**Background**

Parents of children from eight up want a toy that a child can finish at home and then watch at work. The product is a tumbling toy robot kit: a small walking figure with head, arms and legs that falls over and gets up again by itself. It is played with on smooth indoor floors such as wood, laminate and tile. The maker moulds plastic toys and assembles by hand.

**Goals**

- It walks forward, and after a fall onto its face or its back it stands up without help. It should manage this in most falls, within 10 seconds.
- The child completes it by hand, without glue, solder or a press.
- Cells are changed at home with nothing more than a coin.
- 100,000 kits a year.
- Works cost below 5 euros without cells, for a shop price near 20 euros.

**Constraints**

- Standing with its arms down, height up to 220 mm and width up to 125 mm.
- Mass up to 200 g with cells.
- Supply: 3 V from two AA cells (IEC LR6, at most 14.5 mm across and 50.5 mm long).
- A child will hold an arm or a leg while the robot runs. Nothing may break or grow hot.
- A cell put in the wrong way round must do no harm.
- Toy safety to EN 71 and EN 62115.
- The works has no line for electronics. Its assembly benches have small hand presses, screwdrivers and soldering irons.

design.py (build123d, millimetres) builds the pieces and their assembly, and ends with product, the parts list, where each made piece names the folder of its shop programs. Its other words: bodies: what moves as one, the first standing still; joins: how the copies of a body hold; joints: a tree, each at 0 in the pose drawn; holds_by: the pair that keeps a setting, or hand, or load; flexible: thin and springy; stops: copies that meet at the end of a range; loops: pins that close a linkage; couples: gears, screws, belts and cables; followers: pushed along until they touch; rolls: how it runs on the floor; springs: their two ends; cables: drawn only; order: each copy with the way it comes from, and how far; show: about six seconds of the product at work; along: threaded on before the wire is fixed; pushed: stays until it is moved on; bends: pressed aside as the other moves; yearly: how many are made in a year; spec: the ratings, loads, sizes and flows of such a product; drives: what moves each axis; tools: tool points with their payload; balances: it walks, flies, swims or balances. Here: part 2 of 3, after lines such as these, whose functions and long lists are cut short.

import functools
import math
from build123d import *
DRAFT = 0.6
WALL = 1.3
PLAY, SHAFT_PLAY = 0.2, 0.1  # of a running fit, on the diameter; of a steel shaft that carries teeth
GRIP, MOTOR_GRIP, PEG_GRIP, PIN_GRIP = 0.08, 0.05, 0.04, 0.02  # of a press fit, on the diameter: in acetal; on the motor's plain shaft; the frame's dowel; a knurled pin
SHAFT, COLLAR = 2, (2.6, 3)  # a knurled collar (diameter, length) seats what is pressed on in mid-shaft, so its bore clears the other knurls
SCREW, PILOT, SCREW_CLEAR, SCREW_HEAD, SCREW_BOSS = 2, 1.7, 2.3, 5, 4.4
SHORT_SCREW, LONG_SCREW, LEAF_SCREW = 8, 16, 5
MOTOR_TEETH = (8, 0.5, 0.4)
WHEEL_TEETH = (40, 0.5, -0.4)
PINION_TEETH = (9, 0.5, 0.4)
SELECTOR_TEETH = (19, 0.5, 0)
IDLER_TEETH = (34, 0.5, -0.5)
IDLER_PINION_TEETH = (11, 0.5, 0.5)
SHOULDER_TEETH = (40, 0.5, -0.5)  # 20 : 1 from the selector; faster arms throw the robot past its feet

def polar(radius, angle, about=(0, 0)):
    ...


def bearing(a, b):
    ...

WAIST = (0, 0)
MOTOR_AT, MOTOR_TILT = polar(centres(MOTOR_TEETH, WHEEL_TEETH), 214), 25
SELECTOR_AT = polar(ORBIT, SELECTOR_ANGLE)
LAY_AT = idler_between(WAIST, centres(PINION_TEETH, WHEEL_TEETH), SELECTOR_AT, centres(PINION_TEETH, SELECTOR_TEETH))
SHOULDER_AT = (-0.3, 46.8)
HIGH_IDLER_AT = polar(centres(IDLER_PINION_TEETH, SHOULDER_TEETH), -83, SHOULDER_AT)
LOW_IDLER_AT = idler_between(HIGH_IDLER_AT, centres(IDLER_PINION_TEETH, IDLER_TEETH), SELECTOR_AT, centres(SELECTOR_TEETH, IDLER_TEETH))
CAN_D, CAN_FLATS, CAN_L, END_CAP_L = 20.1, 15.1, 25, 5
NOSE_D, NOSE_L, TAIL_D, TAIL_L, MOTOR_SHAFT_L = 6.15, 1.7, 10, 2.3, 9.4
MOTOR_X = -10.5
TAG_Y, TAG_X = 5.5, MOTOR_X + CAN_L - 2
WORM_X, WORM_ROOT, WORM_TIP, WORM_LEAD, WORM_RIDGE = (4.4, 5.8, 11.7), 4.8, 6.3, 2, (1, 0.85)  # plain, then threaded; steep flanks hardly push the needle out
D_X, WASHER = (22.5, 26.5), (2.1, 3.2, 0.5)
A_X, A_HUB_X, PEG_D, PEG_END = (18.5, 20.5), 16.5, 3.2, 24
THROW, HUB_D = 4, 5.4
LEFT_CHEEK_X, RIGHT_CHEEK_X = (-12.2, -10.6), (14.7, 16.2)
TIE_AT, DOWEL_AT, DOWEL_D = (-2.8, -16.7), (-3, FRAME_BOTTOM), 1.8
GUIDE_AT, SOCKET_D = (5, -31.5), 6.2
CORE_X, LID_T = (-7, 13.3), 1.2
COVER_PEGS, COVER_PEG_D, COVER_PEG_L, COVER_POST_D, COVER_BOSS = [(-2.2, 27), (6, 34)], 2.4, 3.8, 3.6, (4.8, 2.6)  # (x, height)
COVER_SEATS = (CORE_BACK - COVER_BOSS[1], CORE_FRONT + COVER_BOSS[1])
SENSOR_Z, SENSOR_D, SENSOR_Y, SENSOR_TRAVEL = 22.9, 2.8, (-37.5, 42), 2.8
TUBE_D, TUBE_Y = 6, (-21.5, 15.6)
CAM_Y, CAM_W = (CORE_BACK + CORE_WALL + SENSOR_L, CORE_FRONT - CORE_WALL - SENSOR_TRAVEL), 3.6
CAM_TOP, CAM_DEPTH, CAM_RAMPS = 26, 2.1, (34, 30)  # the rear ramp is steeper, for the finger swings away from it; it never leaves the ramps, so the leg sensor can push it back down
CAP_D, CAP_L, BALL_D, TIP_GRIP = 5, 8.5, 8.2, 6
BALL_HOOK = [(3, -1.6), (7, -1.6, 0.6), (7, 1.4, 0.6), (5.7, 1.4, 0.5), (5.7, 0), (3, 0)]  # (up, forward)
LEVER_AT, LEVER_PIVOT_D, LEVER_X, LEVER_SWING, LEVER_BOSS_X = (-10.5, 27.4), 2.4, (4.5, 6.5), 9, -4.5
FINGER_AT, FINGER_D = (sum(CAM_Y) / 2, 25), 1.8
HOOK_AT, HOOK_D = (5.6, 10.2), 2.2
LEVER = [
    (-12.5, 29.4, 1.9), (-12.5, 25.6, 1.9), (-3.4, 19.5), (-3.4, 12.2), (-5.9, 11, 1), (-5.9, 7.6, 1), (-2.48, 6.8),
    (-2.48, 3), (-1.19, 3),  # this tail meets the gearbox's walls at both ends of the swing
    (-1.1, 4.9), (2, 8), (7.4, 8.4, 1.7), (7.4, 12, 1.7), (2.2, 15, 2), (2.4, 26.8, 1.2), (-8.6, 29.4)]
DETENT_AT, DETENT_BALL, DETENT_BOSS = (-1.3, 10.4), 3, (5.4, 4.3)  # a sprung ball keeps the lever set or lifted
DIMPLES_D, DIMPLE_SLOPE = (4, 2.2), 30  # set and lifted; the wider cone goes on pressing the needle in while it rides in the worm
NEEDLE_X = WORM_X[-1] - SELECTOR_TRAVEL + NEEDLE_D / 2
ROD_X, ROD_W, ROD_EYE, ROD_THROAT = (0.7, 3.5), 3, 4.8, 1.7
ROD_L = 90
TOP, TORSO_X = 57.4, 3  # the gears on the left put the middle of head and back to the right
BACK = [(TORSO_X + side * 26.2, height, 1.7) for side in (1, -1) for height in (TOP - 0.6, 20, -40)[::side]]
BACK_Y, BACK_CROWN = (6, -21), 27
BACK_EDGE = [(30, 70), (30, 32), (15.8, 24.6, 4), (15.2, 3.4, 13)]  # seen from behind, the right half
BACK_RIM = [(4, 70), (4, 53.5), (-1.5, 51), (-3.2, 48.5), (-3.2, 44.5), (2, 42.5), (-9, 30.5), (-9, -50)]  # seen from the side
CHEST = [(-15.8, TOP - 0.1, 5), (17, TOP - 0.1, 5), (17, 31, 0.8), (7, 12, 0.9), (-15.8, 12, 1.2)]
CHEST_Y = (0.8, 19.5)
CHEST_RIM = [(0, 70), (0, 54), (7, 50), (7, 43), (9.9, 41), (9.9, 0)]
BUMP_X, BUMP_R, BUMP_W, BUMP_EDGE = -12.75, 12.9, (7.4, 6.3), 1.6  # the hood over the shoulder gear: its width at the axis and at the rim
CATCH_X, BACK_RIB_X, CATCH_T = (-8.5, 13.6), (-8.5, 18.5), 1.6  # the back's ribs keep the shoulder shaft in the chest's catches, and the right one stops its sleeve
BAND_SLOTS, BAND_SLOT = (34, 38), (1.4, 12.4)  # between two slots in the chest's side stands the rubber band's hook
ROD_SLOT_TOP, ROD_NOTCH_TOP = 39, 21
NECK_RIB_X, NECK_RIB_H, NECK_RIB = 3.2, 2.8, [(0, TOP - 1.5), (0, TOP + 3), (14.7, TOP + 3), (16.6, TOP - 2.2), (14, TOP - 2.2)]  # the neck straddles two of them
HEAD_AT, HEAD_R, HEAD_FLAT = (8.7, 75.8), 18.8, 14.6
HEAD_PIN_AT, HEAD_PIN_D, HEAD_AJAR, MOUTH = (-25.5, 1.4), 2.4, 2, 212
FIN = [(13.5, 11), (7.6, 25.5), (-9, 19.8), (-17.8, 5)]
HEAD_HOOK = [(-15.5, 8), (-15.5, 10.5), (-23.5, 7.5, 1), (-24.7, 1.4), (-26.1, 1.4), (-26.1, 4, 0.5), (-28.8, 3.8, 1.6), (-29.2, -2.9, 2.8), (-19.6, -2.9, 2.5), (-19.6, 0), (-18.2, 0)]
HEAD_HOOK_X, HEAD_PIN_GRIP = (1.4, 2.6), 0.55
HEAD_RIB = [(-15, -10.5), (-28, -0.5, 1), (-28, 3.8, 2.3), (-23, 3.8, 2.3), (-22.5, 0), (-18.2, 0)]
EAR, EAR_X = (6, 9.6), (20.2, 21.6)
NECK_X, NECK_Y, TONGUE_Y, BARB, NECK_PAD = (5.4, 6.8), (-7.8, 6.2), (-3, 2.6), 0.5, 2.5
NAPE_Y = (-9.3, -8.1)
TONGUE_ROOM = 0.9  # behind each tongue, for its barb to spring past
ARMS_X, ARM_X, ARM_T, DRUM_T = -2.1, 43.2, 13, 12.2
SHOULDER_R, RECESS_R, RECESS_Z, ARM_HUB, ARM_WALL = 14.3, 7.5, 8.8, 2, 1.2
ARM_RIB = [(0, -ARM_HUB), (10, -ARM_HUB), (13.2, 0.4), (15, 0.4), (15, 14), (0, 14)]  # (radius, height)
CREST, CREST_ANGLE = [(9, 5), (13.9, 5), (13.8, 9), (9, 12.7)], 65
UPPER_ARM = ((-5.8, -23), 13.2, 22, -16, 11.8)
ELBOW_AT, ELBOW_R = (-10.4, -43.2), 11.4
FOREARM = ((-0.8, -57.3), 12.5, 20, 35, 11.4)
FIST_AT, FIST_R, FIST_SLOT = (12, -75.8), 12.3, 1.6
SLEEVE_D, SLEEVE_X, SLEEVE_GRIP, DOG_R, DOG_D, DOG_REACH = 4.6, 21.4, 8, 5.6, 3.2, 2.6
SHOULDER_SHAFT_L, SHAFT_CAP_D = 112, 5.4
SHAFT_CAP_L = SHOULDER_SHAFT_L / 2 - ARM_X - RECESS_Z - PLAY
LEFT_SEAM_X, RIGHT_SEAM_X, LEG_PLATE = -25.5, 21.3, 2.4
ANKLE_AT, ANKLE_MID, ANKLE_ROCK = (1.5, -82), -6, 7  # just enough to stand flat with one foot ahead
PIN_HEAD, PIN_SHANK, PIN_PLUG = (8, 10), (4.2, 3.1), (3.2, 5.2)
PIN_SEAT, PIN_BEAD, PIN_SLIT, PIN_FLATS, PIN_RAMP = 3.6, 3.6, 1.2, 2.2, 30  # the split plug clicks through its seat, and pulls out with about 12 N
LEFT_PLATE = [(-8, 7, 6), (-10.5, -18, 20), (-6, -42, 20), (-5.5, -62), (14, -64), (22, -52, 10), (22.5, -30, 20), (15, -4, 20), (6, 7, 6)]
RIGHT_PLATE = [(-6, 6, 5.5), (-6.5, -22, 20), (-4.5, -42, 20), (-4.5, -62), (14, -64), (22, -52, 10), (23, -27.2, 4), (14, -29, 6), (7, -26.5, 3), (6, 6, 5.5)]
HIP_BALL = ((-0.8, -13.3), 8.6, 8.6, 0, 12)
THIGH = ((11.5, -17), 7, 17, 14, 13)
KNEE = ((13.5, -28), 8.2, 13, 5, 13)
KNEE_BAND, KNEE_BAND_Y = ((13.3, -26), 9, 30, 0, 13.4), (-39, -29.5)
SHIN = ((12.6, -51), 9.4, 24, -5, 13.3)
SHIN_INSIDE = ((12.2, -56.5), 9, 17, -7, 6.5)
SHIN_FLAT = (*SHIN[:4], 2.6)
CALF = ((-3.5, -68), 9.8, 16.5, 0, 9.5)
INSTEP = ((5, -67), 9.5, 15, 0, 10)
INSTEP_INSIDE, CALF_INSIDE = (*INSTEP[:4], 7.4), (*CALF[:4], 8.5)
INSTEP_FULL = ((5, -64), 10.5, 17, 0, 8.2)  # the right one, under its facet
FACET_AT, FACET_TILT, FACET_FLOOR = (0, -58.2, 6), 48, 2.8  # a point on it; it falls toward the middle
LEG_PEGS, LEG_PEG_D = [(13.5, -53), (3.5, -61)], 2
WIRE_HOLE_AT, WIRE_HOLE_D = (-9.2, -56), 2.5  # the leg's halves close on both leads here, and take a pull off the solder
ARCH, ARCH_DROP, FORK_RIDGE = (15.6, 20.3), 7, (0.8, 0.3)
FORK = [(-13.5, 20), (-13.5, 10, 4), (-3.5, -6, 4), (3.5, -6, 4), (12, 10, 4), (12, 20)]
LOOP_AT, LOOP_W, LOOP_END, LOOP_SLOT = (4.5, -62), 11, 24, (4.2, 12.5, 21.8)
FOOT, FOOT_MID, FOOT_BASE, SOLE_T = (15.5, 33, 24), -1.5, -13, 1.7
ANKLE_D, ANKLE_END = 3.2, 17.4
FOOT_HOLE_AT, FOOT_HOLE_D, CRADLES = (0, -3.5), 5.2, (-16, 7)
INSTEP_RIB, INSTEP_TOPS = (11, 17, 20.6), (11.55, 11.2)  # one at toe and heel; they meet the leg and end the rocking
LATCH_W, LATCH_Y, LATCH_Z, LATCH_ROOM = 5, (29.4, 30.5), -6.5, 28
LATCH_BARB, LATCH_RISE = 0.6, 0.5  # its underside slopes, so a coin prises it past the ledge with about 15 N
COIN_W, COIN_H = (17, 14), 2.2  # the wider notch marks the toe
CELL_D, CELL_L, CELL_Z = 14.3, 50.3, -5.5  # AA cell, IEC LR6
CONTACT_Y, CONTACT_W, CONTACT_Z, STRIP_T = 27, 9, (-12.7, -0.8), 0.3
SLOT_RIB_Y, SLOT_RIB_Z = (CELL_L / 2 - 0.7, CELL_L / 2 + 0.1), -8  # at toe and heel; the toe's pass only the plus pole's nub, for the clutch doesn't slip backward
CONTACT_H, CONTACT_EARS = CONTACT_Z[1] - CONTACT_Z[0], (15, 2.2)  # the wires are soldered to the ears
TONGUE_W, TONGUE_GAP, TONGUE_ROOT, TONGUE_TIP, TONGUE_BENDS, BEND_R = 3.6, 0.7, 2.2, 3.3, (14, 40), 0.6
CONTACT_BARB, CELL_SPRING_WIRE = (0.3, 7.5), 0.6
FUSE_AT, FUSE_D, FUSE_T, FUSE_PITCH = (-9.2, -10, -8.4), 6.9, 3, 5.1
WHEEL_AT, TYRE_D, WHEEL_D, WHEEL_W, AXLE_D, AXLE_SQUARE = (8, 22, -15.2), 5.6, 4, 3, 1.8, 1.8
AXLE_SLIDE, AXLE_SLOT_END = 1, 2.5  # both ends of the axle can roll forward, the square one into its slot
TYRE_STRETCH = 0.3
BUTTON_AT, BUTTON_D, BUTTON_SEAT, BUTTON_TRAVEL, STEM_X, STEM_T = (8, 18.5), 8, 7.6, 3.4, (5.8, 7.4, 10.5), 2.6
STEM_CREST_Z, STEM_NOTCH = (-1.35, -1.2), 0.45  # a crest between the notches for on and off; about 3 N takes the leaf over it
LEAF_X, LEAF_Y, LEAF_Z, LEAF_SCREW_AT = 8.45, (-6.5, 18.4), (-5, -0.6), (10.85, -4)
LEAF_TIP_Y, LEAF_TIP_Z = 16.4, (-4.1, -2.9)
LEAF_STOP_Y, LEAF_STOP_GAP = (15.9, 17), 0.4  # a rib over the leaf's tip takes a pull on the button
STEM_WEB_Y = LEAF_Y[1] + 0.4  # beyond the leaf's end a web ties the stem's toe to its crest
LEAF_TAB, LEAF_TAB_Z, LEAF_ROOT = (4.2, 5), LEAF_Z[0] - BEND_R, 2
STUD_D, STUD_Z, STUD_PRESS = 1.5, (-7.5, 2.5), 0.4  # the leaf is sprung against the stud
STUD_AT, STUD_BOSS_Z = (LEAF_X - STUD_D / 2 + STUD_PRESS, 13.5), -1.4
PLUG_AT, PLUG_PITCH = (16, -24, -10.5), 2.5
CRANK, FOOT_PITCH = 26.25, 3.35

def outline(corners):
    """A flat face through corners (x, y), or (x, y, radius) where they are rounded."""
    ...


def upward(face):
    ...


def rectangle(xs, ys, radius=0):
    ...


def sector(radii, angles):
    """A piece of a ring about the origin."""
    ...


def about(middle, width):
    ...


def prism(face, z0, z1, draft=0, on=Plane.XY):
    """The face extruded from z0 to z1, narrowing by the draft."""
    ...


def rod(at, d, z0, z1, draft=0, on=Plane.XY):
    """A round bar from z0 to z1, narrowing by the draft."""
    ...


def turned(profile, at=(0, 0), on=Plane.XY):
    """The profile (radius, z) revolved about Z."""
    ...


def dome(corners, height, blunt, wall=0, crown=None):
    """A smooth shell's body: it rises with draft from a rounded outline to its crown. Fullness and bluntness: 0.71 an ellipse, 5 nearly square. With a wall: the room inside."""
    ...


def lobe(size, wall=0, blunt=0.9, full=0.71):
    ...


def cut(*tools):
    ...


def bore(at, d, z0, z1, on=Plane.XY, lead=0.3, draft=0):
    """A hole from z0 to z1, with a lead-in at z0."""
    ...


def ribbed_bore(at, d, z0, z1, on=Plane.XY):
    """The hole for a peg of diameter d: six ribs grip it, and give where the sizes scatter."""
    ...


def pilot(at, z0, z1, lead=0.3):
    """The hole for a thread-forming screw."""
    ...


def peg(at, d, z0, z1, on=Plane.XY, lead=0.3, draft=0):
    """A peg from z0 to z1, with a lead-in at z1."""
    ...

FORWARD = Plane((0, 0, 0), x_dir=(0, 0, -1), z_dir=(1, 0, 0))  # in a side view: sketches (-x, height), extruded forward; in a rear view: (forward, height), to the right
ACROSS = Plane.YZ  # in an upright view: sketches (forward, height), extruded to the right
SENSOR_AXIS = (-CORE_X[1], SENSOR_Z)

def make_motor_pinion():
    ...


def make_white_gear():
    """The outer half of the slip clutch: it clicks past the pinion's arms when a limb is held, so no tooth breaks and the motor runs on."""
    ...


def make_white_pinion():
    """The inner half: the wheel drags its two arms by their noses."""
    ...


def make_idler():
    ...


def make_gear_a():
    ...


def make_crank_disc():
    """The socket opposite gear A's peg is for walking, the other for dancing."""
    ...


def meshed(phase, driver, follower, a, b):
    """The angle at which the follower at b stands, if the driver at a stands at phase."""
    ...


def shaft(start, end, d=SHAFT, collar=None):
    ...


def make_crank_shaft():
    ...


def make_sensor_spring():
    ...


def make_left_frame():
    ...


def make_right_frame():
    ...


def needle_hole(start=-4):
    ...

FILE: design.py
def make_lever():
    """Carries the needle. The fall sensor's cam lifts its finger and draws the needle; the leg sensor pushes its hook and sets the needle."""
    with BuildPart() as lever:
        add(prism(outline(LEVER), *LEVER_X))
        add(prism(rectangle((-3.4, 1.4), about(SELECTOR_AT[1], 3)), LEVER_X[1], NEEDLE_X + 1.5))
        add(rod(LEVER_AT, 3.7, LEVER_X[0], LEVER_BOSS_X + PLAY, DRAFT))
        add(peg(LEVER_AT, LEVER_PIVOT_D, LEVER_BOSS_X + PLAY, CORE_X[0]))
        add(rod(LEVER_AT, 3.7, LEVER_X[1], CORE_X[1], DRAFT))
        add(peg(LEVER_AT, LEVER_PIVOT_D, CORE_X[1], CORE_X[1] + 3, lead=0.5))
        add(peg(FINGER_AT, FINGER_D, LEVER_X[1], CORE_X[1] + 1.2))
        add(rod(HOOK_AT, HOOK_D + 1.2, LEVER_X[0], ROD_X[1] + PLAY))
        add(peg(HOOK_AT, HOOK_D, LEVER_X[0], ROD_X[0] - 0.2, lead=0.2))
        cut(needle_hole())
        for swing, d in zip((0, LEVER_SWING), DIMPLES_D):
            floor = LEVER_X[0] + (d / 2 - 0.3) * math.tan(math.radians(DIMPLE_SLOPE))
            cut(turned([(0, LEVER_X[0]), (d / 2, LEVER_X[0]), (0.3, floor), (0, floor)], polar(math.dist(LEVER_AT, DETENT_AT), bearing(LEVER_AT, DETENT_AT) - swing, LEVER_AT)))
    return lever.part


def make_fall_sensor():
    rear, front = (CAM_DEPTH / math.tan(math.radians(ramp)) for ramp in CAM_RAMPS)
    low = SENSOR_Z - CAM_W / 2
    cam = [(CAM_Y[0], low), (CAM_Y[1], low), (CAM_Y[1], CAM_TOP), (FINGER_AT[0] + front, CAM_TOP), (FINGER_AT[0], CAM_TOP - CAM_DEPTH), (FINGER_AT[0] - rear, CAM_TOP), (CAM_Y[0], CAM_TOP)]
    with BuildPart() as sensor:
        for start, end in zip(CAM_Y, SENSOR_Y):
            add(peg(SENSOR_AXIS, SENSOR_D, start, end, FORWARD))
        add(prism(outline(cam), *about(CORE_X[1], CAM_W)))
    return sensor.part


def make_sensor_cap():
    with BuildPart() as cap:
        add(turned([(0, 0), (CAP_D / 2, 0), (CAP_D / 2 - 0.1, CAP_L, 0.9), (0, CAP_L)]))
        cut(ribbed_bore(WAIST, SENSOR_D, 0, TIP_GRIP))
    return cap.part


def make_sensor_ball():
    """The hook takes a light household rubber band for bowing, which is no piece of the robot."""
    with BuildPart() as ball:
        Sphere(BALL_D / 2)
        add(rod(WAIST, CAP_D, 0, -BALL_D / 2 - 0.9, DRAFT))
        add(prism(outline(BALL_HOOK), -0.8, 0.8, on=ACROSS))
        cut(ribbed_bore(WAIST, SENSOR_D, -BALL_D / 2 - 0.9, TIP_GRIP - BALL_D / 2 - 0.9))
    return ball.part


def make_leg_sensor():
    """Its eye clips on the lever from the front, and pulls off again for somersaults."""
    with BuildPart() as bar:
        add(prism(rectangle(about(0, ROD_W), (-ROD_L, 0), 1.2), *ROD_X))
        add(rod(WAIST, ROD_EYE, *ROD_X))
        cut(rod(WAIST, HOOK_D + PLAY, *ROD_X), prism(outline([(0, ROD_THROAT / 2), (-1.5, ROD_THROAT / 2), (-2.6, 1.4), (-2.6, -1.4), (-1.5, -ROD_THROAT / 2), (0, -ROD_THROAT / 2)]), *ROD_X))
    return bar.part


# ---------------------------------------------------------------- covers, drawn from behind: X to the right, Y up, Z rearward

def ahead_of(rim, limit):
    """All that lies between a cover's rim and y = limit."""
    return prism(outline([*rim, (limit, rim[-1][1]), (limit, rim[0][1])]), -60, 60, on=FORWARD)


def bump(wall=0):
    """A drum with sloping sides, half in the chest and half in the back."""
    (left, right), (rim_left, rim_right) = (about(BUMP_X, width - 2 * wall) for width in BUMP_W)
    radius, edge = BUMP_R - wall, BUMP_EDGE - wall
    return turned([(0, left), (radius, rim_left, edge), (radius, rim_right, edge), (0, right)], (CHEST_Y[0] - PLAY / 2, SHOULDER_AT[1]), FORWARD)


def back_edge():
    corners = [(TORSO_X + side * x, *rest) for side in (1, -1) for x, *rest in BACK_EDGE[::side]]
    return prism(outline(corners), -10, 30, DRAFT)


def back_trim():
    return [ahead_of(BACK_RIM, 40), prism(rectangle((CHEST[0][0] - 1, CHEST[1][0] + 1), (45, 70)), -CHEST_Y[0] + PLAY, -40)]


def back_body(wall=0):
    shell = Pos(0, 0, -BACK_Y[0]) * dome(BACK, BACK_Y[0] - BACK_Y[1], 2.6, wall, (TORSO_X, BACK_CROWN))
    return shell + bump(0.85 * wall)


def chest_body(wall=0):
    base = CHEST_Y[0] - 0.5
    return Pos(0, 0, -base) * dome(CHEST, base - CHEST_Y[1], 3, wall, (0, 36)) + bump(0.85 * wall)


def make_back():
    ribs = [prism(rectangle(about(x, CATCH_T), about(SHOULDER_AT[1], 6)), -BACK_Y[1], (SHAFT + PLAY) / 2 - SHOULDER_AT[0], DRAFT) for x in BACK_RIB_X]
    posts = [rod(at, COVER_POST_D, -BACK_Y[1], -COVER_SEATS[0], DRAFT) for at in COVER_PEGS]
    with BuildPart() as back:
        add(back_body() & back_edge())
        cut(back_body(WALL) - ribs - posts, *(trim - ribs for trim in back_trim()))
        for at in COVER_PEGS:
            add(peg(at, COVER_PEG_D, -COVER_SEATS[0], -COVER_SEATS[0] - COVER_PEG_L))
        cut(rod((CORE_X[1], SENSOR_Z), TUBE_D + PLAY, 10, 30))
    return back.part


def make_chest():
    inside = chest_body(WALL / 2) - prism(rectangle((-30, 30), (0, 70)), -CHEST_Y[0], 10) + prism(rectangle((-30, 30), (0, TOP - 3)), -12, 10)
    catches = [prism(rectangle(about(x, CATCH_T), (SHOULDER_AT[1] - 4, TOP)), -CHEST_Y[1], SHAFT / 2 - SHOULDER_AT[0], DRAFT) for x in CATCH_X]
    posts = [rod(at, COVER_POST_D, -CHEST_Y[1], -COVER_SEATS[1], DRAFT) for at in COVER_PEGS]
    with BuildPart() as chest:
        add(chest_body())
        cut(chest_body(WALL), ahead_of(CHEST_RIM, -40), prism(rectangle((-30, 30), (0, 70)), -CHEST_Y[0], 10))
        add([feature & inside for feature in catches + posts])
        add(prism(rectangle(about(TORSO_X, 19), (TOP - NECK_PAD, TOP + 0.1)), -CHEST_Y[0], -15, DRAFT))  # seat of the neck
        for side in (-1, 1):
            rib = prism(rectangle(about(TORSO_X + side * NECK_RIB_X, 1.3), (TOP - NECK_PAD, TOP + NECK_RIB_H)), -CHEST_Y[0], -17, DRAFT)
            add(rib & prism(outline(NECK_RIB), -20, 20, on=FORWARD))
        for at in COVER_PEGS:
            add(peg(at, COVER_PEG_D, -COVER_SEATS[1], -COVER_SEATS[1] + COVER_PEG_L))
        cut(prism(rectangle((SHOULDER_AT[0] - 5, SHOULDER_AT[0] + (SHAFT + PLAY) / 2), about(SHOULDER_AT[1], SHAFT + PLAY), 1), -12, 15, on=FORWARD))
        cut(*neck_slots(), *chest_windows(), *band_slots())
    return chest.part


def band_slots():
    return [prism(rectangle((12, 20), about(z, BAND_SLOT[0])), -CHEST_Y[0], -BAND_SLOT[1]) for z in BAND_SLOTS]


def neck_slots():
    return [prism(rectangle(sorted(TORSO_X + side * x for x in (NECK_X[0] - TONGUE_ROOM, NECK_X[1] + 0.2)), (TOP - 4, TOP + 2)), 1 - CHEST_Y[0], -HEAD_AT[0] - TONGUE_Y[1] - 0.3, DRAFT) for side in (-1, 1)]


def chest_windows():
    slot = (ROD_X[0] - 0.3, ROD_X[1] + 0.3)
    corners = [(slot[0], 5), (LEVER_X[1] + 0.8, 5), (LEVER_X[1] + 0.8, ROD_NOTCH_TOP), (slot[1], ROD_NOTCH_TOP), (slot[1], ROD_SLOT_TOP), (slot[0], ROD_SLOT_TOP)]
    return [prism(outline(corners), -22, -9.6, DRAFT), rod((CORE_X[1], SENSOR_Z), TUBE_D + 0.8, -22, -9.6, DRAFT)]


# ---------------------------------------------------------------- head, upright

def half_ball(radius, way):
    return Rot(0, 0, 30) * Solid.make_sphere(radius, angle1=min(0, 90 * way), angle2=max(0, 90 * way))


def fin_face():
    foot, tip, crest, tail = FIN
    return upward(Face(Wire([Edge.make_line(foot, tip), Edge.make_three_point_arc(tip, crest, tail), Edge.make_line(tail, (0, 5)), Edge.make_line((0, 5), foot)])))


def helmet_eye(reach=5):
    return rod(HEAD_PIN_AT, HEAD_PIN_D + PLAY, -HEAD_HOOK_X[1] - 0.5, reach, on=ACROSS)


def make_helmet():
    with BuildPart() as helmet:
        add(half_ball(HEAD_R, 1))
        add(prism(fin_face(), -2, 2, on=ACROSS) & prism(rectangle((-0.9, 0.9), (-25, 25)), 0, 30, DRAFT))
        for side in (-1, 1):
            xs = sorted(side * x for x in HEAD_HOOK_X)
            add(prism(outline(HEAD_HOOK), -4, 4, on=ACROSS) & (prism(rectangle(xs, (-32, -10)), 0, 14, DRAFT) + prism(rectangle(xs, (-32, -10)), 0, -4, DRAFT)))
        cut(half_ball(HEAD_R - WALL, 1), helmet_eye())
    return helmet.part


def barb_windows():
    """Over each barb of the neck the floor is open."""
    top = TOP - NECK_PAD - HEAD_AT[1]
    return [prism(rectangle(sorted((side * (NECK_X[1] - 0.1), side * (NECK_X[1] + 1.2))), about(sum(TONGUE_Y) / 2, TONGUE_Y[1] - TONGUE_Y[0] + 0.4)), -HEAD_FLAT + 2, top, DRAFT) for side in (-1, 1)]

def make_jaw():
    seat, under = TOP + 0.1 - HEAD_AT[1], TOP - NECK_PAD - HEAD_AT[1]
    with BuildPart() as jaw:
        add(half_ball(HEAD_R, -1) & rod(WAIST, 50, 0, -HEAD_FLAT))
        add(prism(outline(HEAD_RIB), -2, 2, on=ACROSS) & (prism(rectangle((-0.9, 0.9), (-32, -10)), HEAD_PIN_AT[1], 6, DRAFT) + prism(rectangle((-0.9, 0.9), (-32, -10)), HEAD_PIN_AT[1], -14, DRAFT)))
        for side in (-1, 1):
            add(peg(HEAD_PIN_AT, HEAD_PIN_D, 0, side * (HEAD_HOOK_X[0] + HEAD_PIN_GRIP), ACROSS, lead=0.2))
            add(rod(HEAD_PIN_AT, HEAD_PIN_D + 1.4, 0, side * (HEAD_HOOK_X[0] - 0.15), on=ACROSS))
            xs = sorted(side * x for x in EAR_X)
            disc = prism(Face(Wire([Edge.make_ellipse(*EAR)])), -25, 25, on=ACROSS)
            add(disc & (prism(rectangle(xs, (-8, 8)), 0, 10, 1) + prism(rectangle(xs, (-8, 8)), 0, -10, 1)))
            add(prism(rectangle(sorted((side * (HEAD_R - 1), side * (EAR_X[0] + 0.5))), (-3.5, 3.5)), -1.3, 0.75))  # the helmet lies on these, ajar
        room = half_ball(HEAD_R - WALL, -1) & rod(WAIST, 50, 0, WALL - HEAD_FLAT)
        lip = sector((HEAD_R - 2.8, HEAD_R - 1.7), (35, 145))
        cut(room - prism(sector((HEAD_R - 2.9, HEAD_R), (35, 145)), -9, 0, DRAFT))
        add(prism(lip, 0, 3.8, DRAFT))  # lip behind the mouth
        add(prism(rectangle((-NECK_X[0] - 0.5, NECK_X[0] + 0.5), NAPE_Y), -HEAD_FLAT, seat, DRAFT))
        add(prism(rectangle(about(0, 1.2), (NAPE_Y[0] + 0.5, TONGUE_Y[0])), -HEAD_FLAT, seat, DRAFT))  # stands on the chest
        for side in (-1, 1):
            xs = sorted(side * x for x in NECK_X)
            add(prism(rectangle(xs, (NAPE_Y[0], NECK_Y[0] + 0.5)), -HEAD_FLAT, seat, DRAFT))
            add(prism(rectangle(xs, (NECK_Y[0], TONGUE_Y[0] - 1)), -HEAD_FLAT, seat - 2, DRAFT))
            add(prism(rectangle(xs, (TONGUE_Y[1] + 1, NECK_Y[1])), -HEAD_FLAT, seat, DRAFT))
            tongue = [(NECK_X[0] + 0.2, -HEAD_FLAT), (NECK_X[1], -HEAD_FLAT), (NECK_X[1], under), (NECK_X[1] + 0.15 + BARB, under), (NECK_X[1] + 0.15 + BARB, under - 0.4), (NECK_X[1] - 0.2, under - 1.8), (NECK_X[0] + 0.3, under - 1.8)]
            add(prism(outline([(side * x, z) for x, z in tongue]), -10, 10, on=Plane.XZ) & prism(rectangle((-10, 10), TONGUE_Y), -HEAD_FLAT, -25, DRAFT))
        cut(*barb_windows())
    return jaw.part


# ---------------------------------------------------------------- arms

@functools.cache
def drum(at, radius, edge, wall=0):
    """Elbow or fist: a flat-topped drum with a blunt edge. With a wall: the room inside."""
    radius, top = radius - wall, DRUM_T - wall
    return turned([(0, 0), (radius, 0), (radius - 0.2, top - edge, 4 - wall), (radius - edge + 0.4, top), (0, top)], at)


def fist_slot(wall=0):
    return rectangle(about(0, FIST_SLOT + 2 * wall), (-16, 0.8 + wall), 0.7 + wall).moved(Pos(*FIST_AT) * Rot(0, 0, FOREARM[3]))


@functools.cache
def make_right_arm():
    rings = [rod(at, 2 * radius - 0.6, -1, 16, -DRAFT) for at, radius in ((WAIST, SHOULDER_R), (ELBOW_AT, ELBOW_R), (FIST_AT, FIST_R))]
    rib = prism(outline(ARM_RIB), -2, 2, on=Plane.XZ) & prism(rectangle((-1, 16), about(0, 1.45)), 14, -3, DRAFT)
    hollow = turned([(2.3, 0), (SHOULDER_R - ARM_WALL, 0), (SHOULDER_R - 1.4, 7.9, 5), (RECESS_R + 2.4, 10.1), (RECESS_R + 1.3, 10.1), (RECESS_R + 1.1, RECESS_Z - ARM_WALL), (2.5, RECESS_Z - ARM_WALL)])
    ribs = [Rot(0, 0, 90 * k) * rib for k in range(4)]
    with BuildPart() as arm:
        add(turned([(0, 0), (SHOULDER_R, 0), (SHOULDER_R - 0.2, 8.6, 9), (RECESS_R + 1.1, ARM_T), (0, ARM_T)]))
        add(Rot(0, 0, CREST_ANGLE) * (prism(outline(CREST), -2, 2, on=Plane.XZ) & prism(rectangle((0, 16), about(0, 1.4)), 5, 14, DRAFT)))
        add([lobe(UPPER_ARM, blunt=1), drum(ELBOW_AT, ELBOW_R, 2.8), lobe(FOREARM, blunt=1), drum(FIST_AT, FIST_R, 3.4)])
        cut(hollow - ribs, drum(ELBOW_AT, ELBOW_R, 2.4, ARM_WALL), drum(FIST_AT, FIST_R, 3, ARM_WALL) - prism(fist_slot(ARM_WALL), 14, -1, DRAFT))
        cut(lobe(UPPER_ARM, ARM_WALL, 1) - rings, lobe(FOREARM, ARM_WALL, 1) - rings)
        add([r & rod(WAIST, 2 * SHOULDER_R, -3, 0) for r in ribs])  # the ribs stand proud of the rim, for the dog
        cut(prism(fist_slot(), ARM_T + 1, ARM_WALL, DRAFT), rod(WAIST, 2 * RECESS_R, ARM_T + 0.5, RECESS_Z, 1))
        add(rod(WAIST, SLEEVE_D - 0.1, 0, -ARM_HUB))
        cut(bore(WAIST, SHAFT + 1.6 * PLAY, -ARM_HUB, RECESS_Z, draft=DRAFT))
    return arm.part


def make_left_arm():
    with BuildPart() as arm:
        add(make_right_arm().mirror(Plane.XY))
    return arm.part


def make_sleeve():
    """Its dog meets a rib of the arm and carries the arm round."""
    length = ARM_X - ARM_HUB - PLAY - SLEEVE_X
    with BuildPart() as sleeve:
        add(rod(WAIST, SLEEVE_D + 0.2, 0, -length, DRAFT))
        add(prism(outline([(0, 2), (0, DOG_R + DOG_D / 2 + 0.2), (1.4, DOG_R + DOG_D / 2 + 0.2), (4.6, 2)]), -2, 2, on=FORWARD) & prism(rectangle(about(0, DOG_D + 0.2), (0, 8)), 0, -5, DRAFT))
        add(peg((0, DOG_R), DOG_D, 0, DOG_REACH + PLAY))
        cut(bore(WAIST, SHAFT + 2 * PLAY, -length, -SLEEVE_GRIP, lead=0.2, draft=DRAFT), rod(WAIST, SHAFT - PIN_GRIP, 0, -SLEEVE_GRIP))
    return sleeve.part


def make_shaft_cap():
    """Holds an arm on; its ribs grip the shaft's plain end."""
    with BuildPart() as cap:
        add(turned([(0, 0), (SHAFT_CAP_D / 2, 0), (SHAFT_CAP_D / 2 - 0.1, SHAFT_CAP_L, 0.6), (0, SHAFT_CAP_L)]))
        cut(ribbed_bore(WAIST, SHAFT, 0, SHAFT_CAP_L))
    return cap.part


# ---------------------------------------------------------------- legs

AT_ANKLE = Pos(*ANKLE_AT) * Rot(0, 0, ANKLE_MID)


def arch(wall=0):
    """The room that the foot rocks in, or with a wall the fork's outside."""
    return AT_ANKLE * prism(Pos(0, -ARCH_DROP) * Face(Wire([Edge.make_ellipse(ARCH[0] + wall, ARCH[1] + wall)])), -40, 40, on=FORWARD)


def leg_shell(bodies, rooms, plate=None):
    """Half a leg: hollow lobes on the seam, running into half of the fork."""
    posts = [rod(at, LEG_PEG_D + 2.4, 16, -1, DRAFT) for at in LEG_PEGS]
    fork = AT_ANKLE * prism(outline(FORK), 0, 20, DRAFT)
    with BuildPart() as half:
        add(arch(WALL) & fork)
        add(arch(WALL + FORK_RIDGE[1]) & AT_ANKLE * prism(rectangle((-6.4, 6), about(0, FORK_RIDGE[0])), 14, 20))
        if plate:
            add(prism(outline(plate), 0, LEG_PLATE))
        for body in bodies:
            add(body)
        cut(*(room - posts for room in rooms), arch())
        cut(rod(ANKLE_AT, ANKLE_D + 0.3, 10, 20), wire_notch())
    return half.part


def lobes(sizes, wall=0):
    return [lobe(size, wall, full=0.78) for size in sizes]


def wire_notch():
    return Pos(*WIRE_HOLE_AT) * Rot(0, 0, -48) * rod(WAIST, WIRE_HOLE_D, -3, 3, on=FORWARD)


def leg(plate, sizes, eye, bands=()):
    reach = math.hypot(*GUIDE_AT)
    with BuildPart() as limb:
        add(leg_shell([*lobes(sizes), *bands], lobes(sizes, WALL), plate))
        cut(rod(WAIST, eye + 0.3, 0, LEG_PLATE + 1))
        cut(prism(rectangle(about(0, PIN_SHANK[0] + 0.3), about(-reach, 2 * THROW + PIN_SHANK[0] + 1), 2.2), 0, LEG_PLATE + 1))
        cut(*(ribbed_bore(at, LEG_PEG_D, 0, 5) for at in LEG_PEGS))
    return limb.part


def shin_cover(bodies, rooms):
    with BuildPart() as cover:
        add(leg_shell(bodies, rooms))
        for at in LEG_PEGS:
            add(peg(at, LEG_PEG_D, 0, -4))
    return cover.part


def make_right_leg():
    return leg(RIGHT_PLATE, [SHIN, INSTEP, CALF], PEG_D)


def make_left_leg():
    band = lobes([KNEE_BAND])[0] & prism(rectangle((0, 25), KNEE_BAND_Y), 0, 15, DRAFT)
    with BuildPart() as limb:
        add(leg(LEFT_PLATE, [HIP_BALL, THIGH, KNEE, SHIN, INSTEP, CALF], PIN_SHANK[0], [band]).mirror(Plane.XY))
    return limb.part


def make_left_shin():
    sizes = [SHIN_INSIDE, INSTEP_INSIDE, CALF_INSIDE]
    return shin_cover(lobes(sizes), lobes(sizes, WALL))


def loop_slot(reach=2):
    return prism(rectangle(about(LOOP_AT[0], LOOP_SLOT[0]), LOOP_SLOT[1:], 0.5), -LOOP_AT[1] - reach, -LOOP_AT[1] + 2, on=Plane.XZ)


def facet(wall=0):
    """The room above the right instep that the fall sensor's ball swings through. With a wall: what the hollow gives up for it."""
    slope = Pos(*FACET_AT) * Rot(-FACET_TILT, 0, 0) * prism(rectangle((-40, 40), (-30, 30)), -wall, 30)
    return slope & prism(rectangle((-30, 30), (-80, -30)), FACET_FLOOR - wall, 20)


def make_right_shin():
    """Flat above, where the fall sensor's ball swings by; its loop guides the leg sensor."""
    bodies, rooms = ([*lobes([SHIN_FLAT], wall), *(body - facet(wall) for body in lobes([INSTEP_FULL, CALF_INSIDE], wall))] for wall in (0, WALL))
    loop = outline([(LOOP_AT[0] - LOOP_W / 2, 4), (LOOP_AT[0] + LOOP_W / 2, 4), (LOOP_AT[0] + LOOP_W / 2 - 0.4, LOOP_END, 5), (LOOP_AT[0] - LOOP_W / 2 + 0.4, LOOP_END, 5)])
    plate = prism(loop, -LOOP_AT[1] - 2, -LOOP_AT[1] + 2, on=Plane.XZ) & prism(rectangle((-10, 20), about(LOOP_AT[1], 1.9)), 0, 30, DRAFT)
    with BuildPart() as cover:
        add(shin_cover([*bodies, plate], rooms))
        cut(loop_slot())
        mirror(about=Plane.XY, mode=Mode.REPLACE)
    return cover.part


def pin_slit():
    return prism(rectangle(about(0, PIN_SLIT), (-3, 3)), -PIN_PLUG[1] - 1, -0.1, DRAFT)


def make_leg_pin():
    """From the shoulder that it is pressed up to: the plug below, the shank and the ribbed head above."""
    plug, neck, top = PIN_PLUG[0] / 2, PIN_SHANK[1], PIN_SHANK[1] + PIN_HEAD[1]
    crest = -PIN_SEAT - (PIN_BEAD / 2 - plug) / math.tan(math.radians(PIN_RAMP))
    with BuildPart() as pin:
        add(turned([(0, 0), (plug, 0), (plug, -PIN_SEAT), (PIN_BEAD / 2, crest), (PIN_BEAD / 2, crest - 0.2), (plug - 0.25, -PIN_PLUG[1]), (0, -PIN_PLUG[1])]))
        add(prism(rectangle((-3, 3), about(0, PIN_FLATS)), 0, -PIN_PLUG[1]), mode=Mode.INTERSECT)
        cut(pin_slit())
        add(turned([(0, 0), (PIN_SHANK[0] / 2, 0), (PIN_SHANK[0] / 2, neck), (PIN_HEAD[0] / 2 - 0.6, neck), (PIN_HEAD[0] / 2 - 0.5, top), (0, top)]))
        for k in range(8):
            add(rod(polar(PIN_HEAD[0] / 2 - 1.3, 45 * k), 2.6, top, neck + 0.6, DRAFT))
        cut(rod(WAIST, PIN_HEAD[0] - 3.2, top, neck + 1.4, 1))
    return pin.part


# ---------------------------------------------------------------- feet; inner: +1 where the inner side is to the right

def shoe(wall=0):
    return Pos(0, 0, FOOT_BASE) * lobe(((0, FOOT_MID), *FOOT[:2], 0, FOOT[2]), wall, 0.95, 1.32)


def footprint(wall=0):
    return upward(Pos(0, 0, -FOOT_BASE) * shoe(wall).faces().filter_by(GeomType.PLANE)[0])


ENDS = [Pos(0, FOOT_MID) * Rot(0, 0, turn) for turn in (0, 180)]  # toe and heel


def latch_windows():
    return [end * prism(rectangle(about(0, LATCH_W + 0.8), (LATCH_ROOM - 0.1, 36)), 6, LATCH_Z, DRAFT) for end in ENDS]


def coin_notches():
    """For the coin that prises the sole off."""
    return [end * prism(rectangle(about(0, width), (29, 36)), FOOT_BASE - 1, FOOT_BASE + COIN_H) for end, width in zip(ENDS, COIN_W)]


def foot(extras=()):
    ribs, (start, crest, tail) = list(extras), INSTEP_RIB
    lead_in = prism(outline([(SLOT_RIB_Y[0], SLOT_RIB_Z), (SLOT_RIB_Y[1], SLOT_RIB_Z), (SLOT_RIB_Y[0], SLOT_RIB_Z + 1.6)]), -7, 7, on=ACROSS)
    for end, face in zip(ENDS, SLOT_RIB_Y):
        ribs.append(end * prism(rectangle((-3.6, 3.6), (CONTACT_Y - 0.1, LATCH_ROOM + 0.6)), 6, LATCH_Z, DRAFT))
        for side in (-1, 1):
            ribs.append(end * prism(rectangle(sorted((side * 3.1, side * 5.9)), (CONTACT_Y - 0.05, 28.6)), 6, CONTACT_Z[0], DRAFT))
            ribs.append(end * (prism(rectangle(sorted((side * 3.7, side * 5.9)), (face, CONTACT_Y + 1)), 6, SLOT_RIB_Z, DRAFT) - lead_in))
    cradles = [prism(rectangle((-5, 5), about(y, 1.3)), 12, 0, DRAFT) for y in CRADLES]
    with BuildPart() as shell:
        add(shoe())
        for end, top in zip(ENDS, INSTEP_TOPS):
            rib = outline([(start, 7), (start + 0.4, top, 0.4), (crest, top, 2), (tail, 9.2, 2), (tail + 1.1, 5)])
            add(end * prism(rib, -2, 2, on=ACROSS) & end * prism(rectangle((-1.2, 1.2), (0, 30)), 4, 14, 1))
        for side in (-1, 1):
            add(turned([(0, side * 12), (ANKLE_D / 2, side * 12), (ANKLE_D / 2, side * ANKLE_END, 0.9), (0, side * ANKLE_END)], on=ACROSS))
        cut(shoe(WALL) - ribs - [c - rod((0, CELL_Z), CELL_D + 0.5, -30, 30, on=Plane.XZ) for c in cradles])
        cut(*latch_windows(), *coin_notches(), rod(FOOT_HOLE_AT, FOOT_HOLE_D, 8, 14))
        for end in ENDS:
            cut(end * prism(rectangle(about(0, CONTACT_W + 0.1), (CONTACT_Y - 0.8, CONTACT_Y)), FOOT_BASE, CONTACT_Z[1]))  # slot for a contact
    return shell.part


def make_right_foot():
    return foot()


def stem_hole():
    return prism(rectangle((STEM_X[0] - 0.1, STEM_X[2] + 0.1), about(BUTTON_AT[1], STEM_T + PLAY)), -3, BUTTON_SEAT + 1, -DRAFT)


def make_left_foot():
    backing = prism(rectangle((LEAF_X + 0.2, LEAF_X + 1.7), (LEAF_SCREW_AT[1], LEAF_ROOT)), 8, LEAF_Z[0], DRAFT)  # the leaf can't turn on its screw
    guide = prism(rectangle((STEM_X[0] - 1.5, STEM_X[0] + 0.5), about(BUTTON_AT[1], STEM_T + 2.4)), 10, 1, DRAFT)  # the leaf can't tilt the stem
    stop = prism(rectangle((LEAF_X, FOOT[0]), LEAF_STOP_Y), 5, LEAF_TIP_Z[1] + LEAF_STOP_GAP, DRAFT)
    with BuildPart() as shell:
        add(foot([backing, guide, stop, rod(LEAF_SCREW_AT, 4.2, 8, LEAF_TAB_Z, DRAFT), rod(STUD_AT, 3.7, 10, STUD_BOSS_Z, DRAFT)]))
        add(prism(rectangle(about(BUTTON_AT[0], 9.6), about(BUTTON_AT[1], 8), 3.2), -9, BUTTON_SEAT, 4) - shoe(WALL / 2))
        cut(stem_hole(), pilot(LEAF_SCREW_AT, LEAF_TAB_Z, LEAF_TAB_Z + LEAF_SCREW + 0.6), bore(STUD_AT, STUD_D - PIN_GRIP, STUD_BOSS_Z, STUD_Z[1], lead=0.2))
    return shell.part


def barb_gaps(top=LATCH_Z):
    return [end * prism(rectangle(about(0, LATCH_W + 0.6), (LATCH_Y[1] - 0.1, 36)), FOOT_BASE - SOLE_T - 1, top, DRAFT) for end in ENDS]


def axle_way(inner, reach=20):
    """The axle's square end turns in the wide hole while the foot slides ahead. When the foot pushes back, the axle rolls forward and the slot holds its flats."""
    x, y, z = WHEEL_AT
    wide = rod((y, z), AXLE_SQUARE * math.sqrt(2) + PLAY, inner * x, inner * reach, on=ACROSS)
    slot = prism(rectangle((y, y + AXLE_SLOT_END), about(z, AXLE_SQUARE + PLAY)), inner * x, inner * reach, on=ACROSS)
    oblong = rectangle(about(y + AXLE_SLIDE / 2, AXLE_D + PLAY + AXLE_SLIDE), about(z, AXLE_D + PLAY), (AXLE_D + PLAY) / 2)
    return wide + slot + prism(oblong, inner * x, inner * (x - 4), on=ACROSS)


def wheel_window(inner):
    return prism(rectangle(about(inner * WHEEL_AT[0], WHEEL_W + 0.6), about(WHEEL_AT[1] + AXLE_SLIDE / 2, TYRE_D + 0.8 + AXLE_SLIDE)), FOOT_BASE - SOLE_T, FOOT_BASE + 2)


def sole(inner):
    x, y, z = WHEEL_AT
    bottom = FOOT_BASE - SOLE_T
    latch = [(LATCH_Y[0] - 0.1, FOOT_BASE), (LATCH_Y[1], FOOT_BASE), (LATCH_Y[1], LATCH_Z), (LATCH_Y[1] + LATCH_BARB, LATCH_Z + LATCH_RISE), (LATCH_Y[1] + LATCH_BARB, LATCH_Z + 0.8), (LATCH_Y[1] - 0.4, LATCH_Z + 2.8), (LATCH_Y[0] + 0.1, LATCH_Z + 2.8)]
    with BuildPart() as door:
        add(prism(footprint(), FOOT_BASE, bottom))
        add((prism(footprint(WALL + 0.25), FOOT_BASE, FOOT_BASE + 1.2) - prism(footprint(WALL + 1.35), FOOT_BASE, FOOT_BASE + 1.2)) & prism(rectangle((-20, 20), (-20, 14)), FOOT_BASE, 0))  # locating lips
        for along in CRADLES:
            add(prism(rectangle((-6, 6), about(along, 1.2)), FOOT_BASE, FOOT_BASE + 2.4) - rod((0, CELL_Z), CELL_D, -30, 30, on=Plane.XZ))  # the cell lies on these
        for end in ENDS:
            add(end * (prism(outline(latch), -4, 4, on=ACROSS) & prism(rectangle(about(0, LATCH_W), (20, 40)), FOOT_BASE, 0, DRAFT)))
        for side in (-1, 1):
            lug = outline([(y - 3.8, bottom), (y - 2.2, z - 2.3, 2), (y + AXLE_SLIDE + 2.8, z - 2.3, 2), (y + AXLE_SLIDE + 4, bottom)])
            add(prism(lug, -20, 20, on=ACROSS) & prism(rectangle(about(inner * x + side * (WHEEL_W / 2 + 1), 1.4), (0, 30)), bottom, -22, DRAFT))
        cut(*barb_gaps(), wheel_window(inner), axle_way(inner))
    return door.part


def make_left_sole():
    return sole(1)


def make_right_sole():
    return sole(-1)


def make_wheel():
    with BuildPart() as wheel:
        add(turned([(0, -WHEEL_W / 2), (WHEEL_D / 2 - 0.2, -WHEEL_W / 2), (WHEEL_D / 2, 0.2 - WHEEL_W / 2), (WHEEL_D / 2, WHEEL_W / 2 - 0.8), (TYRE_D / 2 - 0.4, WHEEL_W / 2 - 0.8), (TYRE_D / 2 - 0.4, WHEEL_W / 2), (0, WHEEL_W / 2)]))
        cut(bore(WAIST, AXLE_D - GRIP, WHEEL_W / 2, -WHEEL_W / 2, lead=0.15))
    return wheel.part


def make_tyre():
    bore_r = (WHEEL_D - TYRE_STRETCH) / 2
    with BuildPart() as tyre:
        add(turned([(bore_r, -WHEEL_W / 2), (TYRE_D / 2, -WHEEL_W / 2, 0.5), (TYRE_D / 2, WHEEL_W / 2 - 0.8, 0.5), (bore_r, WHEEL_W / 2 - 0.8)]))
    return tyre.part


def make_axle():
    with BuildPart() as axle:
        add(peg(WAIST, AXLE_D, WHEEL_W / 2, -WHEEL_W / 2 - 1.9))
        add(prism(rectangle(*[about(0, AXLE_SQUARE)] * 2, 0.15), WHEEL_W / 2, WHEEL_W / 2 + 1.9))
    return axle.part


def make_button():
    """Drawn up, with the leaf in its deep notch: the robot runs. Pushed down, the leaf clicks over the crest into the shallow notch, clear of the stud."""
    inner, neck, crest = STEM_X
    top, on, off, (low, high) = BUTTON_SEAT + BUTTON_TRAVEL, LEAF_X - 0.1, crest - STEM_NOTCH, LEAF_TIP_Z
    stem = [
        (inner, top), (inner, 2.6), (neck, 1.2), (neck, low - 2.2), (on, low - 2.2), (crest, low - 0.4), (crest, low),  # its toe hooks under the leaf
        (on, low), (on, high - 0.1), *((crest, z) for z in STEM_CREST_Z),
        (off, STEM_CREST_Z[1] + STEM_NOTCH), (off, high + BUTTON_TRAVEL + 0.1), (crest, high + BUTTON_TRAVEL + 0.5), (crest, top)]
    with BuildPart() as button:
        add(prism(outline(stem), *about(-BUTTON_AT[1], STEM_T), on=Plane.XZ))
        add(prism(rectangle((on, crest), (low, STEM_CREST_Z[0])), -BUTTON_AT[1] - STEM_T / 2, -STEM_WEB_Y, on=Plane.XZ))
        add(turned([(0, top), (BUTTON_D / 2, top, 0.6), (BUTTON_D / 2, top + 1.9, 1), (1.5, top + 2.5), (0, top + 2.5)], BUTTON_AT))
    return button.part


def bent_strip(start, heading, runs):
    """The edge of a strip: runs are (straight, then bend in degrees) along its middle."""
    at, left, right = Vector(*start), [], []

    def mark(point, angle):
        side = Vector(*polar(STRIP_T / 2, angle + 90))
        return point + side, point - side

    for straight, bend in runs:
        end = at + Vector(*polar(straight, heading))
        for edges, a, b in zip((left, right), mark(at, heading), mark(end, heading)):
            edges.append(Edge.make_line(a, b))
        at = end
        if bend:
            radius, hand = BEND_R + STRIP_T / 2, math.copysign(90, bend)
            centre = polar(radius, heading + hand, (at.X, at.Y))
            marks = [mark(Vector(*polar(radius, heading - hand + bend * f, centre)), heading + bend * f) for f in (0, 0.5, 1)]
            for edges, points in zip((left, right), zip(*marks)):
                edges.append(Edge.make_three_point_arc(*points))
            at, heading = sum(marks[2], Vector()) / 2, heading + bend
    return upward(Face(Wire([*left, *right, Edge.make_line(left[0] @ 0, right[0] @ 0), Edge.make_line(left[-1] @ 1, right[-1] @ 1)])))


TONGUE_L = (CONTACT_Y - CELL_L / 2 - STRIP_T - (2 * BEND_R + STRIP_T) * (1 - math.cos(math.radians(TONGUE_BENDS[0])))) / math.sin(math.radians(TONGUE_BENDS[0]))


def make_contact():
    """Flat, with its back on Z = 0: two barbed legs bite in the slot, and the tongue between them is a bridge for the cell's plus pole."""
    half, inner, ear = CONTACT_W / 2, TONGUE_W / 2 + TONGUE_GAP, CONTACT_EARS[0] / 2
    side = [(ear, 0, 0.6), (ear, CONTACT_EARS[1], 0.6), (half, CONTACT_EARS[1]), (half, CONTACT_BARB[1]), (half + CONTACT_BARB[0], CONTACT_BARB[1]), (half, CONTACT_BARB[1] + 1.5), (half, CONTACT_H - 1), (half - 0.4, CONTACT_H), (inner, CONTACT_H), (inner, TONGUE_ROOT - 0.4)]
    plate = side + [(-x, *rest) for x, *rest in side[::-1]]
    with BuildPart() as contact:
        add(prism(outline(plate), 0, STRIP_T))
        add(prism(bent_strip((0, STRIP_T / 2), 0, [(TONGUE_ROOT, TONGUE_BENDS[0]), (TONGUE_L, -TONGUE_BENDS[1]), (TONGUE_TIP, 0)]), *about(0, TONGUE_W), on=ACROSS))
    return contact.part


def make_leaf():
    """Wide at its root, for force; narrow at its tip, for a short stroke."""
    x = LEAF_X + STRIP_T / 2
    lower, upper = ([(LEAF_Y[0], root), (LEAF_ROOT, root), (LEAF_TIP_Y, tip), (LEAF_Y[1], tip)] for root, tip in zip(LEAF_Z, LEAF_TIP_Z))
    with BuildPart() as leaf:
        add(prism(outline(lower + upper[::-1]), LEAF_X, LEAF_X + STRIP_T, on=ACROSS))
        add(prism(bent_strip((x, LEAF_Z[1]), -90, [(LEAF_Z[1] - LEAF_Z[0], 90), (LEAF_TAB[0] - BEND_R - STRIP_T / 2, 0)]), -LEAF_Y[0], -LEAF_Y[0] - LEAF_TAB[1], on=Plane.XZ))
        cut(rod(LEAF_SCREW_AT, SCREW + 0.1, -8, -4))
    return leaf.part


def make_stud():
    return shaft(*STUD_Z, STUD_D)


# ---------------------------------------------------------------- bought parts

def can_section(gap=0):
    return rod(WAIST, CAN_D - gap, -1, 40) & prism(rectangle(about(0, CAN_FLATS - gap), (-15, 15)), -1, 40)


def make_motor_can():
    with BuildPart() as can:
        add(can_section() & rod(WAIST, 30, 0, CAN_L - END_CAP_L))
        fillet(can.faces().sort_by(Axis.Z)[0].edges(), 0.8)
        add(rod(WAIST, NOSE_D, 0, -NOSE_L))
        cut(rod(WAIST, SHAFT + 0.04, -NOSE_L, CAN_L))
    return can.part


def make_motor_end():
    with BuildPart() as end:
        add(can_section() & rod(WAIST, 30, CAN_L - END_CAP_L, CAN_L))
        add(rod(WAIST, TAIL_D, CAN_L, CAN_L + TAIL_L))
        add(prism(rectangle((-CAN_FLATS / 2 - 1.4, 0), about(0, 8.5)), CAN_L - END_CAP_L, CAN_L))  # brush holder
        for side in (-1, 1):
            add(prism(rectangle((-CAN_FLATS / 2 - 1.1, -CAN_FLATS / 2 - 0.8), sorted((0, side * (TAG_Y + 1)))), *about(TAG_X - MOTOR_X, 2)))  # solder tags
        cut(rod(WAIST, SHAFT + 0.04, 0, CAN_L + TAIL_L))
    return end.part


def make_motor_shaft():
    return shaft(-MOTOR_SHAFT_L, CAN_L + TAIL_L + 1.3)


def make_screw(length):
    with BuildPart() as screw:
        add(turned([(0, -length), (0.3, -length), (SCREW / 2, 1 - length), (SCREW / 2, 0), (SCREW_HEAD / 2, 0), (SCREW_HEAD / 2, 0.5), (1.8, 0.5), (1.8, 1.6, 1), (0, 1.6)]))
        cut(prism(rectangle((-1, 1), (-0.25, 0.25)), 0.7, 2), prism(rectangle((-0.25, 0.25), (-1, 1)), 0.7, 2))
    return screw.part


def make_leaf_screw():
    with BuildPart() as screw:
        add(turned([(0, -LEAF_SCREW), (0.3, -LEAF_SCREW), (SCREW / 2, 1.6 - LEAF_SCREW), (SCREW / 2, 0), (1.9, 0), (1.9, 1.6, 0.7), (0, 1.6)]))
    return screw.part


def make_washer():
    with BuildPart() as washer:
        add(rod(WAIST, WASHER[1], 0, WASHER[2]))
        cut(rod(WAIST, WASHER[0], 0, WASHER[2]))
    return washer.part


def make_ball():
    with BuildPart() as ball:
        Sphere(DETENT_BALL / 2)
    return ball.part


def make_cell_spring():
    """Conical, with its coils nested as the cell's minus pole leaves them; its base coil is sprung into the slot, and its tail takes the solder."""
    base, top, wire, middle = CONTACT_W / 2 + 0.2, CONTACT_Y - CELL_L / 2, CELL_SPRING_WIRE, CELL_Z - CONTACT_Z[0]
    with BuildPart() as spring:
        add(turned([(base, 0.05), (base, wire), (base - 1.2, wire), (2.3, top), (2.3 - wire, top), (base - 1.8, 0.05)], (0, middle)))
        add(prism(outline([(0, middle - base + wire), (0, middle - base), (4, 1), (7, 1), (7, 1 + wire), (4.2, 1 + wire)]), 0.1, wire))
    return spring.part


def make_fuse():
    """Its lower lead is soldered to the cell spring's tail, its upper one to the wire that leaves the foot."""
    x, y, z = FUSE_AT
    tail = FOOT_MID - CONTACT_Y + CELL_SPRING_WIRE
    low, high = z - FUSE_PITCH / 2, z + FUSE_PITCH / 2
    with BuildPart() as fuse:
        add(rod((y, z), FUSE_D, *about(x, FUSE_T), on=ACROSS))
        add(prism(outline([(x + 0.25, y), (x - 0.25, y), (x - 0.25, y - 8), (-7.9, tail + 1), (-7.4, tail), (-3.6, tail), (-3.6, tail + 0.5), (-7.1, tail + 0.5), (-7.4, tail + 1.1), (x + 0.25, y - 7.9)]), low - 0.75, low - 0.15))
        add(rod((x, high), 0.5, -y, 5.5 - y, on=Plane.XZ))
    return fuse.part


def make_cell():
    with BuildPart() as cell:
        add(turned([(0, 0), (CELL_D / 2 - 0.4, 0), (CELL_D / 2, 0.5), (CELL_D / 2, CELL_L - 1.7), (CELL_D / 2 - 0.4, CELL_L - 1.2), (2.55, CELL_L - 1.2), (2.55, CELL_L), (0, CELL_L)]))
    return cell.part


def make_socket():
    with BuildPart() as socket:
        add(prism(rectangle((-3, 8), (-2.2, 2.2)), -3.6, 3.6))
        add(prism(rectangle((-2, 3.5), (-1, 1)), -4.6, 4.6))
        cut(prism(rectangle((-3, 3), (-1.5, 1.5)), -2.8, 2.8))
    return socket.part


def make_plug():
    with BuildPart() as plug:
        add(prism(rectangle((-3, 3), (-1.5, 1.5)), -2.8, 2.8))
        add(prism(rectangle((-8, -3), (-1.9, 1.9)), -3.1, 3.1))
    return plug.part


# ---------------------------------------------------------------- where it all stands

def leg_pose(crank):
    """Crank pin and swing of a leg whose slot runs on the guide pin."""
    pin = polar(THROW, crank)
    return pin, bearing(pin, GUIDE_AT) + 90


def rotated(at, angle, origin=(0, 0)):
    """Where a point lies, if its piece is turned by the angle and stands at origin."""
    return polar(math.hypot(*at), bearing(WAIST, at) + angle, origin)


LEFT_PIN, LEFT_SWING = leg_pose(CRANK + 180)
RIGHT_PIN, RIGHT_SWING = leg_pose(CRANK)
LEFT_ANKLE, RIGHT_ANKLE = rotated(ANKLE_AT, LEFT_SWING, LEFT_PIN), rotated(ANKLE_AT, RIGHT_SWING, RIGHT_PIN)
WAIST_Z = TYRE_D / 2 - min(LEFT_ANKLE[1], RIGHT_ANKLE[1]) - rotated(WHEEL_AT[1:], FOOT_PITCH)[1]
LOOP_POINT = rotated(LOOP_AT, RIGHT_SWING, RIGHT_PIN)
HOOK_POINT = polar(math.dist(LEVER_AT, HOOK_AT), bearing(LEVER_AT, HOOK_AT) + LEVER_SWING, LEVER_AT)
SIDE = Pos(0, 0, WAIST_Z) * Location(Plane.YZ)
REAR = Pos(0, 0, WAIST_Z) * Location(Plane.XZ)
HEAD = Pos(TORSO_X, HEAD_AT[0], WAIST_Z + HEAD_AT[1])
FLIP = Rot(0, 180, 0)
IN_SLOT = Pos(0, CONTACT_Y, CONTACT_Z[0]) * Rot(90, 0, 0)


def in_side(at=WAIST, x=0, turn=0):
    """The place of a piece that is drawn in the side view."""
    return SIDE * Pos(*at, x) * Rot(0, 0, turn)


def point(x, at):
    return [x, at[0], WAIST_Z + at[1]]


LEFT_LEG, RIGHT_LEG = in_side(LEFT_PIN, LEFT_SEAM_X, LEFT_SWING), in_side(RIGHT_PIN, RIGHT_SEAM_X, RIGHT_SWING)
LEFT_FOOT = Pos(*point(LEFT_SEAM_X, LEFT_ANKLE)) * Rot(FOOT_PITCH, 0, 0)
RIGHT_FOOT = Pos(*point(RIGHT_SEAM_X, RIGHT_ANKLE)) * Rot(FOOT_PITCH, 0, 0)
LEFT_WHEEL = LEFT_FOOT * Pos(*WHEEL_AT) * Rot(0, 90, 0)
RIGHT_WHEEL = RIGHT_FOOT * Pos(-WHEEL_AT[0], *WHEEL_AT[1:]) * Rot(0, -90, 0)
MOTOR = in_side(MOTOR_AT, MOTOR_X, MOTOR_TILT)

LIFTED = in_side(LEVER_AT, 0, LEVER_SWING) * Pos(-LEVER_AT[0], -LEVER_AT[1])
PLUG = Pos(*point(PLUG_AT[0], PLUG_AT[1:]))
ROD = in_side(HOOK_POINT, 0, bearing(HOOK_POINT, LOOP_POINT) + 90)
RED_PHASE = meshed(0, SELECTOR_TEETH, PINION_TEETH, SELECTOR_AT, LAY_AT)
WHITE_PHASE = meshed(RED_PHASE, WHEEL_TEETH, PINION_TEETH, LAY_AT, WAIST)
MOTOR_PHASE = meshed(WHITE_PHASE, WHEEL_TEETH, MOTOR_TEETH, WAIST, MOTOR_AT)
LOW_PHASE = meshed(0, SELECTOR_TEETH, IDLER_TEETH, SELECTOR_AT, LOW_IDLER_AT)
HIGH_PHASE = meshed(LOW_PHASE, IDLER_PINION_TEETH, IDLER_TEETH, LOW_IDLER_AT, HIGH_IDLER_AT)
SHOULDER_PHASE = meshed(HIGH_PHASE, IDLER_PINION_TEETH, SHOULDER_TEETH, HIGH_IDLER_AT, SHOULDER_AT)
WORM_PHASE = 360 * (WORM_X[-1] - NEEDLE_X) / WORM_LEAD  # the groove lies under the needle
DOG_LAG = math.degrees(math.asin((DOG_D / 2 + 0.6) / DOG_R))
ARM_PLAY = 90 - 2 * DOG_LAG
SLEEVE_END = ARM_X - ARM_HUB - PLAY

if __name__ == "__main__":
    screw, spring, idler, pin, contact = make_screw(SHORT_SCREW), make_sensor_spring(), make_idler(), make_leg_pin(), make_contact()
    sleeve, cap, cell, wheel, tyre, axle = make_sleeve(), make_shaft_cap(), make_cell(), make_wheel(), make_tyre(), make_axle()
    assembly = Compound(children=[
        SIDE * make_left_frame(),  # Left frame-1
        SIDE * make_right_frame(),  # Right frame-1
        in_side(TIE_AT, RIGHT_CHEEK_X[1]) * make_screw(LONG_SCREW),  # Frame screw-1
        MOTOR * make_motor_can(),  # Motor can-1
        MOTOR * make_motor_end(),  # Motor end cap-1
        MOTOR * make_motor_shaft(),  # Motor shaft-1
        in_side(MOTOR_AT, 0, MOTOR_PHASE) * make_motor_pinion(),  # Motor pinion-1
        in_side(turn=WHITE_PHASE) * make_white_gear(),  # White gear-1
        in_side(turn=WHITE_PHASE) * make_white_pinion(),  # White pinion-1
        SIDE * make_crank_shaft(),  # Crank shaft-1
        in_side(turn=CRANK) * make_gear_a(),  # Gear A-1
        in_side(turn=CRANK) * make_crank_disc(),  # Crank disc-1
